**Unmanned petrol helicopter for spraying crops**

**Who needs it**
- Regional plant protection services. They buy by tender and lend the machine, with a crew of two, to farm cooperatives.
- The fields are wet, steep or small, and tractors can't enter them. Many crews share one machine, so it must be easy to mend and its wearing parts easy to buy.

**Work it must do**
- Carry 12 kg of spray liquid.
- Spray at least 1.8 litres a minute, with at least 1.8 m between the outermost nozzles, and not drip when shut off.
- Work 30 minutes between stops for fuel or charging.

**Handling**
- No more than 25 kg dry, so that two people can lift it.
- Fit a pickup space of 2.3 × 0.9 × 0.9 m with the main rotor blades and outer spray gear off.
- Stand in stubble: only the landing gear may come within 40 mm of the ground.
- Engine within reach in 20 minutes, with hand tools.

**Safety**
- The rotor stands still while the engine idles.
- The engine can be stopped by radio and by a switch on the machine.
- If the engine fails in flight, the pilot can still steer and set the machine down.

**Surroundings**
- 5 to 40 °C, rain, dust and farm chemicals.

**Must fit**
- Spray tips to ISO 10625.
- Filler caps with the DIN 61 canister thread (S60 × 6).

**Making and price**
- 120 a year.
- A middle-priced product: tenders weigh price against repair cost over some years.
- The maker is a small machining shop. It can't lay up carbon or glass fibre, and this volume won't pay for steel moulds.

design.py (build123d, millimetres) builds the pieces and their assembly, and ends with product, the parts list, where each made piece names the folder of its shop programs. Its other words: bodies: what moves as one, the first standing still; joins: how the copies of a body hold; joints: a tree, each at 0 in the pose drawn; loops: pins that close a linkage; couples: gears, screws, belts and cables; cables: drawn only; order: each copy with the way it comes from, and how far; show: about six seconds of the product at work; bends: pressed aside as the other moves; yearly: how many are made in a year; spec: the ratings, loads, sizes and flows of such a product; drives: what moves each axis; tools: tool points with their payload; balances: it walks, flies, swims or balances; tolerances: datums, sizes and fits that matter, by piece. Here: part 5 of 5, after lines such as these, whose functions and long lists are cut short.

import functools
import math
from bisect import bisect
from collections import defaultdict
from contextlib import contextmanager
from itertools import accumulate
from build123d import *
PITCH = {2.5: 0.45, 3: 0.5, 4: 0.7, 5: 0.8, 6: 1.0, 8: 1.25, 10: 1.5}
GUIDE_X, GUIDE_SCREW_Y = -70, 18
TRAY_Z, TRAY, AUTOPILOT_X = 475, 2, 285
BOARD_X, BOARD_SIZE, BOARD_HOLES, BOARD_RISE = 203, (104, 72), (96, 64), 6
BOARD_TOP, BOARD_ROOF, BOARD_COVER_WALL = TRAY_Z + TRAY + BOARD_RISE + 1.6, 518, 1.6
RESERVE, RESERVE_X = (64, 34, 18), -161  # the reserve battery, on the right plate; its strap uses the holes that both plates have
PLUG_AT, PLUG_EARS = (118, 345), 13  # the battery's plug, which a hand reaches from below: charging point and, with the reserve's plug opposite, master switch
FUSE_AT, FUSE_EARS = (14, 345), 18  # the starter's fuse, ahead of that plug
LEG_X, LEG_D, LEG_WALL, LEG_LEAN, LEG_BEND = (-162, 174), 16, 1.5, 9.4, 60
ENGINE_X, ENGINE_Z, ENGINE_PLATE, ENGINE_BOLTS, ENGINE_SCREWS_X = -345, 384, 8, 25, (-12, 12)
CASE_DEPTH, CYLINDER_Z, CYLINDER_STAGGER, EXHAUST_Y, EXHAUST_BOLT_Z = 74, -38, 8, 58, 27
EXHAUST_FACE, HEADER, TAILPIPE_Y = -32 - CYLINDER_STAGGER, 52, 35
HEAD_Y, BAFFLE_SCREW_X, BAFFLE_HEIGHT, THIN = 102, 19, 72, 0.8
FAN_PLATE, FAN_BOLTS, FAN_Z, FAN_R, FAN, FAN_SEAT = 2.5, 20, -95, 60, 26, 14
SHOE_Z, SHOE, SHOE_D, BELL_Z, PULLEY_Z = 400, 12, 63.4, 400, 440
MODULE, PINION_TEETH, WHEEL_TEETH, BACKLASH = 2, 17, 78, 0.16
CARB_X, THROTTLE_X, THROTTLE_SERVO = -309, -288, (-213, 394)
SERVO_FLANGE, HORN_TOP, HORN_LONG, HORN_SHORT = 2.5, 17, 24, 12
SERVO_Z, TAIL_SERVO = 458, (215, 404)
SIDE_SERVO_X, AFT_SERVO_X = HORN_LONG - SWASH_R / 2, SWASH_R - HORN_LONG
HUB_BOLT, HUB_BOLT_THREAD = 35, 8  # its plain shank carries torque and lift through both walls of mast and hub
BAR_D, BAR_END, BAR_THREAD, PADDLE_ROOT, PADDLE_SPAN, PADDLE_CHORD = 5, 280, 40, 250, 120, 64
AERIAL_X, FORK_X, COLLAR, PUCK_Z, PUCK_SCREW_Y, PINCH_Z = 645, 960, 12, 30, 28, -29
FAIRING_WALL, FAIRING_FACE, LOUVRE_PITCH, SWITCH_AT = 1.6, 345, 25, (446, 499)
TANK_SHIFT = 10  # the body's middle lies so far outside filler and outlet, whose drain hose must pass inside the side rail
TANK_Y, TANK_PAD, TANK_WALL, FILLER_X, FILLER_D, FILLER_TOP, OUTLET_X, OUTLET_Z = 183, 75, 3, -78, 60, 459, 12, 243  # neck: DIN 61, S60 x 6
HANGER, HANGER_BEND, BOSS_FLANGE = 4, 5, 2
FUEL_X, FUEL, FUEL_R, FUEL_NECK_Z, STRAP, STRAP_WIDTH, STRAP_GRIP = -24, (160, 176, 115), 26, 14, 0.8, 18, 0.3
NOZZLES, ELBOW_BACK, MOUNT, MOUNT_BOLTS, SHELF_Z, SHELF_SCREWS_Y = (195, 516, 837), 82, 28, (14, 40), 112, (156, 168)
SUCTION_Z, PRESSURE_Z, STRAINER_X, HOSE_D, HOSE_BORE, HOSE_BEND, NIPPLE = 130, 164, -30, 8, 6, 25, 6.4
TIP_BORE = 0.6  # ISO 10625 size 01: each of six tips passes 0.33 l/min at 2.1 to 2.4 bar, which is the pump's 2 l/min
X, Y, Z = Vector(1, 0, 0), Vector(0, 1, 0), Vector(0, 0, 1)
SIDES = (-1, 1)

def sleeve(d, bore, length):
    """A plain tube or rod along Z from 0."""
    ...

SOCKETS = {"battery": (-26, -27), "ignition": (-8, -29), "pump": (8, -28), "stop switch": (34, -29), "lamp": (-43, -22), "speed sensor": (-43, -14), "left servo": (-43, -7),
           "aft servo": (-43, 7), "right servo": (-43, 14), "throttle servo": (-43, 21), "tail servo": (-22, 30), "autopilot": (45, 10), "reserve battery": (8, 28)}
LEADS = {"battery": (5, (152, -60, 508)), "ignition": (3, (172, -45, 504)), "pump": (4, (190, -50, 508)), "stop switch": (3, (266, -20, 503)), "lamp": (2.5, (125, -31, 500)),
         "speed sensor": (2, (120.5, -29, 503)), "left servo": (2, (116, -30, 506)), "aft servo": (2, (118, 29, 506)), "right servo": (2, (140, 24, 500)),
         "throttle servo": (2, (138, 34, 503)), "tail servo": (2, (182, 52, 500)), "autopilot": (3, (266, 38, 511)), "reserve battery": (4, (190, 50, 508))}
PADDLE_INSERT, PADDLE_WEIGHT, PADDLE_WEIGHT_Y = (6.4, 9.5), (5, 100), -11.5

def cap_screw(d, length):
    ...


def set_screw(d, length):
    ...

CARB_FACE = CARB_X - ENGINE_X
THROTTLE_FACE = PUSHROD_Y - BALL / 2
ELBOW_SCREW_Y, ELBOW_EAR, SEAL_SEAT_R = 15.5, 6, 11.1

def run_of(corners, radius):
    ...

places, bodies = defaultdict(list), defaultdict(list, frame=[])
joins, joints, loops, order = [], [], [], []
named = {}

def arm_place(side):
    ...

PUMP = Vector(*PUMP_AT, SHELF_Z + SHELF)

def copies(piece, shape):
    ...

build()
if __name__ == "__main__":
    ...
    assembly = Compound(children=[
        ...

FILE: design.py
        *copies("Screw M5x25", cap_screw(5, 25)),  # Screw M5x25
        *copies("Screw M5x35", cap_screw(5, 35)),  # Screw M5x35
        *copies("Screw M8x16", cap_screw(8, 16)),  # Screw M8x16
        *copies("Set screw M3x14", set_screw(3, 14)),  # Set screw M3x14
        *copies("Set screw M4x8", set_screw(4, 8)),  # Set screw M4x8
        *copies("Set screw M5x30", set_screw(5, 30)),  # Set screw M5x30
        *copies("Washer M6", sleeve(12, 6.4, 1.6)),  # Washer M6
        *copies("Washer M8", sleeve(16, 8.4, 1.6)),  # Washer M8
        *copies("Washer M10", sleeve(20, 10.5, 2)),  # Washer M10
    ])

RED, BLACK, WHITE = "#8c2038 anodised aluminium", "#1c1c20 anodised aluminium", "white paint"


def made(material, finish, **more):
    return {"material": material, "finish": finish, **more}


def bought(what, finish, grams, **more):
    return {"bought": what, "finish": finish, "grams": grams, **more}


def thread(d, at, along, length, male=False, pitch=None):
    return {"male": male, "d": d, "pitch": pitch or PITCH[d], "from": Vector(at), "to": Vector(at) + along * length}


ENGINE_THREADS = [t for side in SIDES for t in (
    thread(4, (CARB_FACE, 0, CYLINDER_Z + side * 19), -X, 11),
    *(thread(4, (EXHAUST_FACE, side * EXHAUST_Y, CYLINDER_Z + way * EXHAUST_BOLT_Z), X, 12) for way in SIDES),
    *(thread(5, (way * ENGINE_BOLTS, side * ENGINE_BOLTS, 0), -Z, 11) for way in SIDES),
    *(thread(4, (side * CYLINDER_STAGGER + way * BAFFLE_SCREW_X, side * HEAD_Y, CYLINDER_Z), -side * Y, 9) for way in SIDES),
    *(thread(4, (way * FAN_BOLTS, side * FAN_BOLTS, -CASE_DEPTH), Z, 11) for way in SIDES))]
CRANK_THREADS = [thread(10, (0, 0, FAN_Z - 13.8), -Z, 14.2, male=True), thread(10, (0, 0, SHOE_Z + SHOE - 0.2 - ENGINE_Z), Z, 8.2, male=True)]
BAR_THREADS = [thread(BAR_D, (0, 0, z), way, BAR_THREAD, male=True) for z, way in ((0, Z), (2 * BAR_END, -Z))]
FUEL_NECK = [thread(34, (-FUEL[0] / 2 - 18, 0, FUEL_NECK_Z), X, 11, male=True, pitch=3)]
HOSE = {"bought": "polyurethane hose 6 x 8", "finish": "#d98a2b plastic", "material": "TPU", "tube": HOSE_D}

MADE = {
    "Side plate": made("aluminium 6061-T6", BLACK),
    "Lower deck": made("aluminium 6061-T6", "aluminium"),
    "Upper deck": made("aluminium 6061-T6", "aluminium"),
    "Engine plate": made("aluminium 6061-T6", "aluminium"),
    "Clutch pillar": made("aluminium 6061-T6", "aluminium"),
    "Clutch block": made("aluminium 6061-T6", "aluminium"),
    "Tension bar": made("aluminium 6061-T6", "aluminium"),
    "Bearing block": made("aluminium 6061-T6", "aluminium"),
    "Beam": made("aluminium 6061-T6", "aluminium"),
    "Leg clamp": made("aluminium 6061-T6", BLACK),
    "Tube cap": made("aluminium 6061-T6", BLACK),
    "Boom saddle": made("aluminium 6061-T6", BLACK),
    "Boom cap": made("aluminium 6061-T6", BLACK),
    "Tray": made("aluminium 6061-T6", BLACK),
    "Power board": made("FR4", "green plastic"),
    "Board cover": made("PA12", "black plastic"),
    "Canopy post": made("aluminium 6061-T6", "aluminium"),
    "Nose bracket": made("aluminium 5052-H32", "aluminium"),
    "Grommet sleeve": made("aluminium 6061-T6", "aluminium"),
    "Servo spacer": made("aluminium 6061-T6", "aluminium"),
    "Battery strap": made("stainless steel 304", "stainless steel", flexible=True),
    "Reserve strap": made("stainless steel 304", "stainless steel", flexible=True),
    "Fuel strap": made("stainless steel 304", "stainless steel", flexible=True),
    "Lamp bracket": made("aluminium 5052-H32", WHITE),
    "Tank hanger": made("aluminium 5052-H32", "aluminium"),
    "Tank bearer": made("aluminium 6061-T6", BLACK),
    "Tank rest": made("aluminium 6061-T6", BLACK),
    "Belly plate": made("aluminium 6061-T6", BLACK),
    "Leg hoop": made("aluminium 6061-T6", "aluminium"),
    "Skid": made("aluminium 6061-T6", "aluminium"),
    "Foot": made("aluminium 6061-T6", "aluminium"),
    "Side rail": made("aluminium 6061-T6", "aluminium"),
    "Cross rail": made("aluminium 6061-T6", "aluminium"),
    "Fan plate": made("aluminium 6061-T6", "aluminium"),
    "Fan duct": made("PA12", "grey plastic"),
    "Cylinder baffle": made("aluminium 5052-H32", "aluminium"),
    "Heat shield": made("aluminium 5052-H32", "aluminium"),
    "Fan": made("aluminium 6061-T6", "aluminium"),
    "Fan shroud": made("PA12", "grey plastic"),
    "Clutch shoe": made("alloy steel 42CrMo4", "blackened steel"),
    "Clutch bell": made("alloy steel 42CrMo4", "blackened steel"),
    "Clutch liner": made("phenolic laminate", "brown plastic"),
    "Pulley spacer": made("acetal (POM)", "white plastic"),
    "Pinion shaft": made("case-hardening steel 16MnCr5", "steel"),
    "Main wheel": made("acetal (POM)", "white plastic"),
    "Wheel sleeve": made("aluminium 6061-T6", "aluminium"),
    "Wheel ring": made("aluminium 6061-T6", "aluminium"),
    "Mitre case": made("aluminium 6061-T6", "aluminium"),
    "Wheel hub": made("aluminium 6061-T6", "aluminium"),
    "Mast": made("alloy steel 42CrMo4", "blackened steel"),
    "Fixed ring": made("aluminium 6061-T6", RED),
    "Turning ring": made("aluminium 6061-T6", RED),
    "Outer retainer": made("aluminium 6061-T6", RED),
    "Inner retainer": made("aluminium 6061-T6", RED),
    "Swash guide": made("acetal (POM)", "black plastic"),
    "Guide roller": made("brass C360", "brass"),
    "Washout block": made("aluminium 6061-T6", RED),
    "Washout bush": made("phosphor bronze", "bronze"),
    "Washout arm": made("aluminium 6061-T6", RED),
    "Pivot bush": made("phosphor bronze", "bronze"),
    "Link eye": made("brass C360", "brass"),
    "Rotor hub": made("aluminium 6061-T6", RED),
    "Spindle": made("alloy steel 42CrMo4", "blackened steel"),
    "Spindle spacer": made("brass C360", "brass"),
    "Blade grip": made("aluminium 6061-T6", RED),
    "Pitch arm": made("aluminium 6061-T6", RED),
    "Mixer": made("aluminium 6061-T6", RED),
    "Seesaw": made("aluminium 6061-T6", RED),
    "Bar arm": made("aluminium 6061-T6", RED),
    "Stabiliser bar": made("stainless steel 304", "stainless steel", threads=BAR_THREADS),
    "Paddle": made("PA12", "white plastic"),
    "Paddle weight": made("brass C360", "brass"),
    "Servo rod": made("stainless steel 304", "stainless steel"),
    "Pitch rod": made("stainless steel 304", "stainless steel"),
    "Mixer rod": made("stainless steel 304", "stainless steel"),
    "Bar rod": made("stainless steel 304", "stainless steel"),
    "Boom": made("aluminium 6061-T6", BLACK),
    "Boom bush": made("acetal (POM)", "black plastic"),
    "Drive tube": made("aluminium 7075-T6", "aluminium"),
    "Aerial collar": made("aluminium 6061-T6", RED),
    "Strut collar": made("aluminium 6061-T6", RED),
    "Strut": made("aluminium 6061-T6", BLACK),
    "Strut end": made("aluminium 6061-T6", "aluminium"),
    "Tail pushrod": made("aluminium 6061-T6", BLACK),
    "Pushrod end": made("stainless steel 303", "stainless steel"),
    "Tail case": made("aluminium 6061-T6", "aluminium"),
    "Tail cheek": made("aluminium 6061-T6", "aluminium"),
    "Gear hood": made("PA12", "black plastic"),
    "Tail shaft": made("alloy steel 42CrMo4", "blackened steel"),
    "Tail hub": made("alloy steel 42CrMo4", "blackened steel"),
    "Tail grip": made("aluminium 6061-T6", RED),
    "Pitch sleeve": made("brass C360", "brass"),
    "Pitch yoke": made("aluminium 6061-T6", RED),
    "Pitch ring": made("aluminium 6061-T6", RED),
    "Crank bracket": made("aluminium 6061-T6", RED),
    "Bellcrank": made("aluminium 6061-T6", RED),
    "Tail guard": made("aluminium 6061-T6", WHITE),
    "Upper tail cover": made("PA12", "white plastic"),
    "Lower tail cover": made("PA12", "white plastic"),
    "Left canopy": made("ASA", WHITE),
    "Right canopy": made("ASA", WHITE),
    "Fairing": made("ASA", WHITE),
    "Left tank": made("HDPE", "white plastic"),
    "Right tank": made("HDPE", "white plastic"),
    "Fuel tank": made("HDPE", "white plastic", threads=FUEL_NECK),
    "Arm mount": made("aluminium 6061-T6", BLACK),
    "Spray arm": made("aluminium 6061-T6", BLACK),
    "Arm inlet": made("aluminium 6061-T6", BLACK),
    "Arm plug": made("aluminium 6061-T6", BLACK),
    "Pump shelf": made("aluminium 6061-T6", BLACK),
}

BOUGHT = {
    "Servo": bought("brushless digital servo 12 V 2 A, 3.4 N m, 0.08 s per 60 degrees, with aluminium horn", "black plastic", 72),
    "Servo horn": bought("brushless digital servo 12 V 2 A, 3.4 N m, 0.08 s per 60 degrees, with aluminium horn", "aluminium", 6, material="aluminium 6061-T6", threads=[thread(3, (x, 0, HORN_TOP), -Z, 4) for x in (HORN_SHORT, HORN_LONG)]),
    "Speed sensor": bought("Hall speed sensor 5 V", "black plastic", 8, threads=[thread(4, (0, side * GUIDE_SCREW_Y, 0), Z, 5.5) for side in SIDES]),
    "Magnet": {"bought": "MAGNET 6x3"},
    "Freewheel": bought("sprag clutch bearing CSK12, 12 x 32 x 10, 9.3 N m", "steel", 42, material="bearing steel 100Cr6"),
    "Mitre gear": bought("mitre gear module 1.5, 20 teeth, bore 12, hardened", "blackened steel", 42, material="steel C45"),
    "Engine": bought("two-stroke petrol engine, opposed twin 80 cc 5.4 kW with starter motor 12 V 250 W and its electronic switch", "aluminium", 2400, material="aluminium A356", threads=ENGINE_THREADS),
    "Crankshaft": bought("two-stroke petrol engine, opposed twin 80 cc 5.4 kW with starter motor 12 V 250 W and its electronic switch", "steel", 310, material="alloy steel 42CrMo4", threads=CRANK_THREADS),
    "Silencer": bought("silencer for 80 cc twin", "stainless steel", 330, material="stainless steel 304"),
    "Carburettor": bought("diaphragm carburettor, 16 mm bore", "aluminium", 140, material="aluminium A380"),
    "Throttle lever": bought("diaphragm carburettor, 16 mm bore", "brass", 12, material="brass C360", threads=[thread(3, (0, THROTTLE_FACE, HORN_LONG), -Y, 3.5)]),
    "Air filter": bought("push-on air filter with clip, 24 mm", "black rubber", 30, material="rubber NBR"),
    "Belt": bought("toothed belt HTD 680-5M-25", "black rubber", 62, material="rubber CR"),
    "Engine pulley": bought("flanged pulley HTD 32-5M-25, bored 12 and cross-drilled 4", "aluminium", 160, material="aluminium 6061-T6"),
    "Freewheel pulley": bought("flanged pulley HTD 40-5M-25, bored 32 S6", "aluminium", 195, material="aluminium 6061-T6"),
    "Main blade": bought("carbon main rotor blade, symmetric, 980 x 88, root 17.7, bolt 10, one of a balanced pair", "light grey paint", 480),
    "Tail blade": bought("carbon tail rotor blade 150, root 5, bolt 5, one of a balanced pair", "dark grey plastic", 14),
    "Oil seal": bought("shaft seal 12 x 22 x 5", "black rubber", 3, material="rubber FKM"),
    "Grease plug": bought("blanking plug 6", "black rubber", 0.3, material="rubber NBR"),
    "Rod end": bought("rod end ball joint M3", "black plastic", 1, material="PA6-GF30", threads=[thread(3, (16, 0, 0), -X, 8.5)]),
    "Rod end ball": bought("rod end ball joint M3", "steel", 2, material="stainless steel 420"),
    "Swash race": bought("spherical plain bearing GE20C", "steel", 30, material="bearing steel 100Cr6"),
    "Swash ball": bought("spherical plain bearing GE20C", "steel", 32, material="bearing steel 100Cr6"),
    "Ignition unit": bought("twin CDI ignition 6 to 8.4 V 1 A", "aluminium", 160),
    "Battery plug": bought("flanged XT60 socket with its plug, 60 A", "black plastic", 14, material="PA6"),
    "Reserve plug": bought("flanged two-pole socket with its plug, 30 A, which doesn't mate with XT60", "#d98a2b plastic", 14, material="PA6"),
    "Starter fuse": bought("covered fuse holder with blade fuse 32 V 30 A", "black plastic", 12, material="PA6"),
    "Skid plug": bought("ribbed tube plug 16", "black plastic", 2, material="LDPE"),
    "Status lamp": bought("LED status lamp 12 V 2 W, M8", "clear", 12, threads=[thread(8, (0, 0, 0), -Z, 10, male=True)]),
    "Pivot screw": bought("shoulder screw 4 x 6, M3", "steel", 2, material="alloy steel 42CrMo4", threads=[thread(3, (0, 0, 0), -Z, 5, male=True)]),
    "Teeter bolt": bought("shoulder screw 8 x 40, M6, class 12.9", "steel", 22, material="alloy steel 42CrMo4", threads=[thread(6, (0, 0, 0), -Z, 11, male=True)]),
    "Teeter bush": bought("flanged PTFE-lined bush 8 x 10 x 9.5", "bronze", 3, material="phosphor bronze"),
    "Hub bolt": bought("shanked bolt 5 x 35, M5 x 8, class 12.9", "steel", 7, material="alloy steel 42CrMo4", threads=[thread(5, (0, 0, -HUB_BOLT), Z, HUB_BOLT_THREAD, male=True)]),
    "Blade bolt": bought("shoulder screw 10 x 35, M8, class 12.9", "steel", 35, material="alloy steel 42CrMo4", threads=[thread(8, (0, 0, 0), -Z, 13, male=True)]),
    "Tail blade bolt": bought("shanked blade bolt 5 x 30, M5 x 8, class 12.9", "steel", 6, material="alloy steel 42CrMo4", threads=[thread(5, (0, 0, -30), Z, 8, male=True)]),
    "Damper": bought("head damper ring 12 x 22 x 8, 90 Shore A", "black rubber", 3, material="rubber NBR"),
    "Thrust race": bought("thrust ball bearing 51101, 12 x 26 x 9, 16 kN static", "steel", 14, material="bearing steel 100Cr6"),
    "Thrust washer": bought("thrust ball bearing 51101, 12 x 26 x 9, 16 kN static", "steel", 8, material="bearing steel 100Cr6"),
    "Wide washer M8": bought("wide washer ISO 7093, 8.4 x 24 x 2, 300 HV", "steel", 6, material="steel C45"),
    "Wide washer M4": bought("wide washer ISO 7093, 4.3 x 12 x 1, 300 HV", "steel", 0.8, material="steel C45"),
    "Shim 5x7": bought("shim washer 5 x 7 x 0.5", "steel", 0.1, material="stainless steel 304"),
    "Shim 12x16": bought("shim washer 12 x 16 x 1", "steel", 0.7, material="stainless steel 304"),
    "Shim 13x16": bought("shim washer 13 x 16 x 0.5", "steel", 0.3, material="stainless steel 304"),
    "Shim 20x26": bought("shim washer 20 x 26 x 1", "steel", 1.7, material="stainless steel 304"),
    "Shim 28x40": bought("shim washer 28 x 40 x 0.5", "steel", 2.5, material="stainless steel 304"),
    "Paddle insert": bought("knurled heat-set insert M5 x 9.5", "brass", 1.3, material="brass C360", threads=[thread(BAR_D, (0, 0, 0), Z, PADDLE_INSERT[1])]),
    "Fairing spacer": bought("aluminium spacer 4.2 x 6 x 3", "aluminium", 0.1, material="aluminium 6061-T6"),
    "Ignition switch": bought("toggle switch 28 V 5 A, bush M6 x 0.75", "chrome", 5, threads=[thread(6, (0, 0, 5), -Z, 8, male=True, pitch=0.75)]),
    "Switch nut": bought("panel nut M6 x 0.75", "chrome", 0.4, material="brass C360", threads=[thread(6, (0, 0, 0), Z, 1.6, pitch=0.75)]),
    "Satellite aerial": bought("satellite receiver and compass 5 V 0.5 W", "light grey plastic", 45, threads=[thread(3, (0, side * PUCK_SCREW_Y, 0), Z, 7) for side in SIDES]),
    "Receiver aerial": bought("stub aerial 2.4 GHz, M4", "black plastic", 3, threads=[thread(4, (0, 0, 0), -Z, 6, male=True)]),
    "Tail thrust race": bought("thrust ball bearing F8-16M, 8 x 16 x 5, 3.5 kN static", "steel", 2.6, material="bearing steel 100Cr6"),
    "Tail thrust washer": bought("thrust ball bearing F8-16M, 8 x 16 x 5, 3.5 kN static", "steel", 1.4, material="bearing steel 100Cr6"),
    "Guard plug": bought("ribbed tube plug 12", "black plastic", 1, material="LDPE"),
    "Board spacer": bought("nylon spacer 3.2 x 6 x 6", "white plastic", 0.2, material="PA6"),
    "Damping pad": bought("self-adhesive damping foam 44 x 40 x 3", "black rubber", 2, material="foam"),
    "Autopilot": bought("helicopter autopilot with gyros, barometer and governor 5 V 2 W", "grey plastic", 70),
    "Receiver": bought("radio receiver 2.4 GHz with telemetry 5 V 0.5 W", "black plastic", 22),
    "Battery pad": bought("self-adhesive rubber pad 136 x 40 x 3", "black rubber", 12, material="rubber EPDM"),
    "Battery": bought("lithium battery 11.1 V 5 Ah with protection and thermistor", "blue plastic", 400),
    "Reserve pad": bought("self-adhesive rubber pad 60 x 30 x 3", "black rubber", 4, material="rubber EPDM"),
    "Reserve battery": bought("lithium battery 11.1 V 1 Ah with protection", "blue plastic", 90),
    "Grommet": bought("rubber grommet 6 x 8 x 1.6", "black rubber", 0.5, material="rubber EPDM"),
    "Front seam trim": bought("H-section trim 10 x 3.6 for 1.6 sheet", "white plastic", 16, material="TPE"),
    "Rear seam trim": bought("H-section trim 10 x 3.6 for 1.6 sheet", "white plastic", 6, material="TPE"),
    "Rest rubber": bought("rubber sleeve 12 x 16 x 60", "black rubber", 6, material="rubber EPDM"),
    "Clinch nut M5": {"bought": "CLINCH M5"},
    "Tank insert": bought("spin-weld boss with blind stainless M5 insert", "white plastic", 3, material="HDPE", threads=[thread(5, (0, 0, BOSS_FLANGE), -Z, 11)]),
    "Tank outlet": bought("spin-weld tank outlet, 6 mm barb", "white plastic", 3, material="HDPE"),
    "Filler neck": bought("spin-weld tank neck DIN 61", "white plastic", 12, material="HDPE", threads=[thread(FILLER_D, (0, 0, 0), -Z, 16, male=True, pitch=6)]),
    "Filler cap": bought("vented screw cap DIN 61 with hand grip", "#b02030 plastic", 34, material="PP", threads=[thread(FILLER_D, (0, 0, 0), -Z, 16, pitch=6)]),
    "Fuel pad": bought("self-adhesive NBR foam 100 x 28 x 6", "black rubber", 3, material="foam"),
    "Fuel cap": bought("fuel cap 34 with weighted pickup, vent and filling valve", "black plastic", 22, material="acetal (POM)", threads=[thread(34, (0, 0, 0), -Z, 11, pitch=3)]),
    "Fuel line": bought("fuel hose 4 x 6", "#c8b84a plastic", 6, material="rubber FKM", tube=6),
    "Arm elbow": bought("barbed saddle elbow 6 mm for 20 mm tube", "black plastic", 6, material="PP-GF30", threads=[thread(3, (0, side * ELBOW_SCREW_Y, 0.5), Z, ELBOW_EAR - 0.5) for side in SIDES]),
    "Elbow cap": bought("saddle cap for 20 mm tube", "black plastic", 3, material="PP-GF30"),
    "Elbow seal": bought("saddle seal 7 x 12 x 1.4", "black rubber", 0.2, material="rubber FKM"),
    "Nozzle": bought("fan nozzle 110-01 (0.39 l/min at 3 bar) with drip-stop valve and clamp for 20 mm tube", "black plastic", 42, material="PP"),
    "Nozzle hose": HOSE,
    "Pump": bought("diaphragm pump 12 V 36 W, 2 l/min at 2.4 bar", "black plastic", 420, material="PP"),
    "Drop hose": HOSE,
    "Hose tee": bought("barbed tee 6 mm", "black plastic", 3, material="PP"),
    "Drain hose": HOSE,
    "Drain plug": bought("barbed plug 6 mm", "#d98a2b plastic", 1, material="PP"),
    "Left suction hose": HOSE,
    "Right suction hose": HOSE,
    "Strainer hose": HOSE,
    "Strainer": bought("in-line strainer 80 mesh, 6 mm barbs", "black plastic", 14, material="PP"),
    "Pump hose": HOSE,
    "Pressure hose": HOSE,
    "Arm hose": HOSE,
    "Bearing 6004 inner": bought("ball bearing 6004-2RS, 20 x 42 x 12", "steel", 24, material="bearing steel 100Cr6"),
    "Bearing 6004 outer": bought("ball bearing 6004-2RS, 20 x 42 x 12", "steel", 45, material="bearing steel 100Cr6"),
    "Bearing 6800 inner": bought("ball bearing 6800-2RS, 10 x 19 x 5", "steel", 2, material="bearing steel 100Cr6"),
    "Bearing 6800 outer": bought("ball bearing 6800-2RS, 10 x 19 x 5", "steel", 3.5, material="bearing steel 100Cr6"),
    "Bearing 6801 inner": bought("ball bearing 6801-2RS, 12 x 21 x 5", "steel", 2.4, material="bearing steel 100Cr6"),
    "Bearing 6801 outer": bought("ball bearing 6801-2RS, 12 x 21 x 5", "steel", 4, material="bearing steel 100Cr6"),
    "Bearing 6808 inner": bought("ball bearing 6808-2RS, 40 x 52 x 7", "steel", 15, material="bearing steel 100Cr6"),
    "Bearing 6808 outer": bought("ball bearing 6808-2RS, 40 x 52 x 7", "steel", 15, material="bearing steel 100Cr6"),
    "Bearing 684 inner": bought("ball bearing 684-2RS, 4 x 9 x 4", "steel", 0.4, material="bearing steel 100Cr6"),
    "Bearing 684 outer": bought("ball bearing 684-2RS, 4 x 9 x 4", "steel", 0.6, material="bearing steel 100Cr6"),
    "Bearing 685 inner": bought("ball bearing 685-2RS, 5 x 11 x 5", "steel", 0.7, material="bearing steel 100Cr6"),
    "Bearing 685 outer": bought("ball bearing 685-2RS, 5 x 11 x 5", "steel", 1.2, material="bearing steel 100Cr6"),
    "Bearing 688 inner": bought("ball bearing 688-2RS, 8 x 16 x 5", "steel", 1.5, material="bearing steel 100Cr6"),
    "Bearing 688 outer": bought("ball bearing 688-2RS, 8 x 16 x 5", "steel", 2.5, material="bearing steel 100Cr6"),
    "Bearing 6900 inner": bought("ball bearing 6900-2RS, 10 x 22 x 6", "steel", 3.5, material="bearing steel 100Cr6"),
    "Bearing 6900 outer": bought("ball bearing 6900-2RS, 10 x 22 x 6", "steel", 6.5, material="bearing steel 100Cr6"),
    "Bearing 6901 inner": bought("ball bearing 6901-2RS, 12 x 24 x 6", "steel", 4, material="bearing steel 100Cr6"),
    "Bearing 6901 outer": bought("ball bearing 6901-2RS, 12 x 24 x 6", "steel", 7, material="bearing steel 100Cr6"),
    "Bearing MR148 inner": bought("ball bearing MR148-2RS, 8 x 14 x 4", "steel", 1, material="bearing steel 100Cr6"),
    "Bearing MR148 outer": bought("ball bearing MR148-2RS, 8 x 14 x 4", "steel", 1, material="bearing steel 100Cr6"),
    "Button screw M3x10": {"bought": "ISO7380 M3x10"},
    "Button screw M3x12": {"bought": "ISO7380 M3x12"},
    "Button screw M3x6": {"bought": "ISO7380 M3x6"},
    "Button screw M3x8": {"bought": "ISO7380 M3x8"},
    "Button screw M4x10": {"bought": "ISO7380 M4x10"},
    "Button screw M4x12": {"bought": "ISO7380 M4x12"},
    "Button screw M4x14": {"bought": "ISO7380 M4x14"},
    "Button screw M4x16": {"bought": "ISO7380 M4x16"},
    "Button screw M4x20": {"bought": "ISO7380 M4x20"},
    "Button screw M4x25": {"bought": "ISO7380 M4x25"},
    "Button screw M4x30": {"bought": "ISO7380 M4x30"},
    "Button screw M4x40": {"bought": "ISO7380 M4x40"},
    "Button screw M4x8": {"bought": "ISO7380 M4x8"},
    "Button screw M5x14": {"bought": "ISO7380 M5x14"},
    "Button screw M5x16": {"bought": "ISO7380 M5x16"},
    "Button screw M5x20": {"bought": "ISO7380 M5x20"},
    "Dowel 3x18": {"bought": "ISO2338 3x18"},
    "Dowel 3x36": {"bought": "ISO2338 3x36"},
    "Dowel 3x8": {"bought": "ISO2338 3x8"},
    "Dowel 3x12": {"bought": "ISO2338 3x12"},
    "Dowel 4x10": {"bought": "ISO2338 4x10"},
    "Dowel 4x36": {"bought": "ISO2338 4x36"},
    "Dowel 4x40": {"bought": "ISO2338 4x40"},
    "Lock nut M10": {"bought": "ISO7040 M10"},
    "Lock nut M3": {"bought": "ISO10511 M3"},
    "Lock nut M4": {"bought": "ISO10511 M4"},
    "Lock nut M5": {"bought": "ISO7040 M5"},
    "Lock nut M6": {"bought": "ISO7040 M6"},
    "Lock nut M8": {"bought": "ISO7040 M8"},
    "Nut M10": {"bought": "ISO4035 M10"},
    "Nut M5": {"bought": "ISO4032 M5"},
    "Nut M8": {"bought": "ISO4035 M8"},
    "Roll pin 3x14": bought("slotted roll pin ISO 8752, 3 x 14", "blackened steel", 0.5, material="spring steel"),
    "Roll pin 3x22": bought("slotted roll pin ISO 8752, 3 x 22", "blackened steel", 0.8, material="spring steel"),
    "Roll pin 4x24": bought("slotted roll pin ISO 8752, 4 x 24", "blackened steel", 1.5, material="spring steel"),
    "Roll pin 5x32": bought("slotted roll pin ISO 8752, 5 x 32", "blackened steel", 3.1, material="spring steel"),
    "Screw M2.5x22": {"bought": "ISO4762 M2.5x22"},
    "Screw M2.5x4": {"bought": "ISO4762 M2.5x4"},
    "Screw M2.5x5": {"bought": "ISO4762 M2.5x5"},
    "Screw M2.5x6": {"bought": "ISO4762 M2.5x6"},
    "Screw M2.5x8": {"bought": "ISO4762 M2.5x8"},
    "Screw M3x10": {"bought": "ISO4762 M3x10"},
    "Screw M3x12": {"bought": "ISO4762 M3x12"},
    "Screw M3x14": {"bought": "ISO4762 M3x14"},
    "Screw M3x20": {"bought": "ISO4762 M3x20"},
    "Screw M3x50": {"bought": "ISO4762 M3x50"},
    "Screw M4x12": {"bought": "ISO4762 M4x12"},
    "Screw M4x14": {"bought": "ISO4762 M4x14"},
    "Screw M4x16": {"bought": "ISO4762 M4x16"},
    "Screw M4x18": {"bought": "ISO4762 M4x18"},
    "Screw M4x20": {"bought": "ISO4762 M4x20"},
    "Screw M4x6": {"bought": "ISO4762 M4x6"},
    "Screw M4x8": {"bought": "ISO4762 M4x8"},
    "Screw M5x25": {"bought": "ISO4762 M5x25"},
    "Screw M5x35": {"bought": "ISO4762 M5x35"},
    "Screw M8x16": {"bought": "ISO4762 M8x16"},
    "Set screw M3x14": {"bought": "ISO4026 M3x14"},
    "Set screw M4x8": {"bought": "ISO4026 M4x8"},
    "Set screw M5x30": {"bought": "ISO4026 M5x30"},
    "Washer M6": {"bought": "ISO7089 M6"},
    "Washer M8": {"bought": "ISO7089 M8"},
    "Washer M10": {"bought": "ISO7089 M10"},
}


def cable(d, *corners, finish="black rubber"):
    """A lead along corners, with bends of 3.5 diameters."""
    route = run_of(corners, 3.5 * d)
    return {"d": d, "finish": finish, "through": [["frame", edge @ 0, edge % 0] for edge in route.order_edges()] + [["frame", route @ 1, route % 1]]}


def plug(socket):
    """The last corners of a lead: through its slit in the board's cover, and down on its connector."""
    (x, y), (_, corner) = SOCKETS[socket], LEADS[socket]
    return corner, (BOARD_X + x, y, corner[2]), (BOARD_X + x, y, BOARD_TOP)


def aerial_lead(side):
    """From the fork along the boom, over the aerial collar and through the cone to the receiver."""
    y, over = side * 19.4, side * 25
    return cable(1.8, (FORK_X - 4, side * 27.7, 360), (FORK_X - 14, side * 27.7, 360), (FORK_X - 14, side * 9, 416), (FORK_X - 24, y, 441), (AERIAL_X + 26, y, 441), (AERIAL_X + 10, over, 443),
                 (AERIAL_X - 10, over, 443), (AERIAL_X - 26, y, 441), (352, y, 441), (336, side * 24, 456), (324, side * 10, 505), (AUTOPILOT_X + 22, side * 10, 505))


# Rails
#   11.1 V: lithium battery, 5 Ah, 50 A, through the battery plug. Three fuses part it, so that no fault of the spray gear or the starter reaches the controls:
#   20 A on the power board for servos and converters, 5 A on the power board for pump and lamp, and 30 A beside the plug for the starter.
#   Reserve, 11.1 V: lithium battery, 1 Ah, through its own plug. A priority switch ahead of the flight fuse takes it when the main battery falls below 9 V;
#   in the 0.1 ms that this needs, 4 A draw a 1,000 uF capacitor down by 0.4 V.
#   7.4 V, 5 A and 5 V, 1 A: two step-down converters on the power board, each fed from the flight fuse.
# Loads
#   Starter motor, 11.1 V 23 A for 3 s: starter lead; the board triggers it through the ignition lead and the trigger lead.
#   Pump, 11.1 V 3 A: MOSFET Q1, pump lead.   Status lamp, 11.1 V 0.2 A: MOSFET Q3, lamp lead.
#   Five servos, 11.1 V 0.5 A each (2 A stalled): pulses from the board's controller, one lead each.
#   Ignition, 7.4 V 1 A: MOSFET Q2 behind the stop switch, which kills the engine; ignition lead, two plug leads, pickup lead.
#   Speed sensor and controller, 5 V 0.02 A: the controller's counter input, sensor lead.
#   Autopilot, receiver and satellite aerial, 5 V 0.6 A: serial link and supply by the autopilot lead.
# Each lead is drawn as one cable for all its cores, without its plugs, its sleeve at the plates' edges and its ties.
# The starter's power and trigger leads also run in glass-fibre sleeves, which aren't drawn either
CABLES = [
    cable(5, (-147, -62, 418), (-112, -62, 418), (-72, -62, 366), (20, -62, PLUG_AT[1]), (70, -56, PLUG_AT[1]), (PLUG_AT[0] - 9, -56, PLUG_AT[1]), finish="red rubber"),  # battery to its plug
    cable(5, (PLUG_AT[0], -50, PLUG_AT[1] + 7), (PLUG_AT[0], -50, 380), (152, -60, 420), *plug("battery"), finish="red rubber"),
    cable(4, (RESERVE_X + RESERVE[0] / 2, 48, 416), (-112, 48, 416), (-72, 48, 366), (20, 48, PLUG_AT[1]), (PLUG_AT[0] - 9, 48, PLUG_AT[1]), finish="red rubber"),  # reserve battery to its plug
    cable(4, (PLUG_AT[0], 50, PLUG_AT[1] + 7), (PLUG_AT[0], 50, 380), (190, 50, 420), *plug("reserve battery"), finish="red rubber"),
    cable(5, (PLUG_AT[0] - 9, -50, PLUG_AT[1]), (FUSE_AT[0] + 13, -50, FUSE_AT[1]), finish="red rubber"),  # plug to the starter's fuse
    cable(5, (FUSE_AT[0] - 13, -50, FUSE_AT[1]), (-12, -50, FUSE_AT[1]), (-40, -70, FUSE_AT[1]), (-84, -72, 350), (-125, -72, 386), (-399, -56, 388), (-399, -11.5, 364), finish="red rubber"),  # starter
    cable(2, (-252, -33, 418), (-266, -33, 418), (-280, -34, 396), (-398, -34, 396), (-398, -30, 378), (-393, -13.8, 366)),  # starter's trigger
    cable(3, (-192, -24, 414), (-117, -24, 404), (-117, -45, 404), (-112, -45, 478.5), (150, -45, 478.5), *plug("ignition")),
    cable(5, (-244, -28, 410), (-244, -28, 354), (-250, -112, 354), (-306, -112, 346), (-343.5, -112, 346)),  # plug leads
    cable(5, (-226, -28, 410), (-226, -28, 320), (-244, 104, 324), (-290, 112, 346), (-327.5, 112, 346)),
    cable(2.5, (-252, -24, 413.5), (-283, -24, 413.5), (-283, -18, 364), (CARB_X, -18, 364)),  # pickup
    cable(4, (PUMP.X, -136, 148), (PUMP.X, -168, 148), (LEG_X[0], -181, 148), (LEG_X[0], -158, 276), (LEG_X[0], -143, 299), (LEG_X[0], -118, 311.5), (LEG_X[0], -84, 311.5), (-138, -62, 311.5), (-138, -54, 342),
          (-104, -52, 376), (-104, -52, 490), (-70, -45.5, 490), (112, -45.5, 490), (136, -52, 492), *plug("pump")),
    cable(2.5, (191, -31, 271.5), (125, -31, 271.5), *plug("lamp")),
    cable(2, (GUIDE_X - 5, -19, 376.5), (-85, -22, 376.5), (-85, -26, 352), (120.5, -29, 352), *plug("speed sensor")),
    cable(2, (SIDE_SERVO_X + 10, -22, 440), (20, -22, 440), (60, -30, 440), (116, -30, 440), *plug("left servo")),
    cable(2, (AFT_SERVO_X + 10, 29, 436), (118, 29, 436), *plug("aft servo")),
    cable(2, (SIDE_SERVO_X - 10, 24, 450), (-42, 24, 450), (-42, 26, 493), (124, 33, 493), *plug("right servo")),
    cable(2, (THROTTLE_SERVO[0] + 10, 60, 394), (-124, 60, 394), (-124, 45, 484), (134, 45, 484), *plug("throttle servo")),
    cable(2, (TAIL_SERVO[0] - 10, 60, 404), (182, 60, 404), *plug("tail servo")),
    cable(3, (SWITCH_AT[0] - 5, 0, 483), (416, 0, 483), (340, -28, 486), (290, -30, 488), *plug("stop switch")),
    cable(3, (274, 22, 489), (274, 38, 489), *plug("autopilot")),
    cable(2, (296, 22, 489), (296, 34, 489), (296, 34, 505), (296, 14, 505)),  # autopilot to receiver
    cable(3, (AERIAL_X - 38, 0, 485), (590, 0, 485), (574, 0, 471.7), (346, 0, 471.7), (328, 0, 489), (AUTOPILOT_X + 25, 0, 489)),  # satellite aerial
    *(aerial_lead(side) for side in SIDES)]


def controls(throttle, collective, pitch, roll, yaw):
    """The servos' angles for the sticks, mixed for a swashplate with links at 120 degrees."""
    return {"throttle servo": throttle, "tail servo": yaw, "aft servo": collective + pitch, "right servo": collective - pitch / 2 - roll,
            "left servo": -(collective - pitch / 2 + roll), "teeter": 0, "bar teeter": 0}


FLIGHT = [(-20, -14, 0, 0, -12), (26, 16, 0, 0, 16), (14, 4, 14, 0, 4), (6, 0, -12, 0, 0), (12, 2, 0, 12, -16), (0, 0, 0, 0, 0)]

product = {
    "name": "Petrol crop-spraying helicopter",
    "yearly": 120,
    "pieces": {**{name: {"folder": name.lower().replace(" ", "_"), **piece} for name, piece in MADE.items()}, **BOUGHT},
    "bodies": bodies,
    "joins": joins,
    "joints": joints,
    "loops": loops,
    "couples": [  # ratios are counted back from the rotor, though the engine drives
        {"follows": "countershaft", "drive": "main rotor", "ratio": WHEEL_TEETH / PINION_TEETH, "between": ["Pinion shaft-1", "Main wheel-1"]},
        {"follows": "clutch", "drive": "countershaft", "between": ["Engine pulley-1", "Freewheel pulley-1"], "belt": "Belt-1"},
        {"follows": "crank", "drive": "clutch", "between": ["Clutch shoe-1", "Clutch liner-1"], "friction": True, "ratio": 1},
        {"follows": "tail pinion", "drive": "main rotor", "ratio": WHEEL_TEETH / PINION_TEETH, "between": ["Pinion shaft-2", "Main wheel-1"]},
        {"follows": "drive tube", "drive": "tail pinion", "ratio": 1, "between": ["Mitre gear-2", "Mitre gear-1"]},
        {"follows": "tail rotor", "drive": "drive tube", "ratio": 1, "between": ["Mitre gear-4", "Mitre gear-3"]}],
    "bends": [["Damper-1", "Spindle-1"], ["Damper-2", "Spindle-1"]],
    # 6.6 N m at 7,800 rpm through 5.74 to 1 is 38 N m at 1,360 rpm; belt, gears and fan leave 34, and the tail rotor takes up to 4
    "drives": [{"joint": "main rotor", "by": ["Engine-1", "Crankshaft-1"], "rated": 30, "peak": 34, "speed": 1360 * 6},
               *({"joint": name, "by": named[name], "rated": 1.2, "peak": 3.4, "speed": 750} for name in ("left servo", "right servo", "aft servo", "tail servo", "throttle servo"))],
    # The payload is the liquid, 6 kg a tank, which hangs on the hangers
    "tools": [{"on": "Tank hanger-1", "at": (0, -TANK_Y - TANK_SHIFT, 340), "payload_kg": 6}, {"on": "Tank hanger-2", "at": (0, TANK_Y + TANK_SHIFT, 340), "payload_kg": 6}],
    "balances": True,
    "tolerances": {"together": [["Side plate", "Lower deck"], ["Side plate", "Upper deck"], ["Side plate", "Bearing block"], ["Mitre case", "Upper deck"],
                                ["Tail case", "Tail cheek"]]},
    "cables": CABLES,
    "order": order,
    "show": [{"move": {"main rotor": 180 * (k + 1), **controls(*sticks)}, "seconds": 1, "steady": True} for k, sticks in enumerate(FLIGHT)],
    "spec": {"grams": 19000, "volts": 11.1,
             "flows": [{"of": "water", "bar": 2.4, "bore": TIP_BORE, "in": (OUTLET_X, side * TANK_Y, OUTLET_Z + 2), "out": (arm_place(side) * Pos(NOZZLES[-1], 0, -78)).position} for side in SIDES]},
}
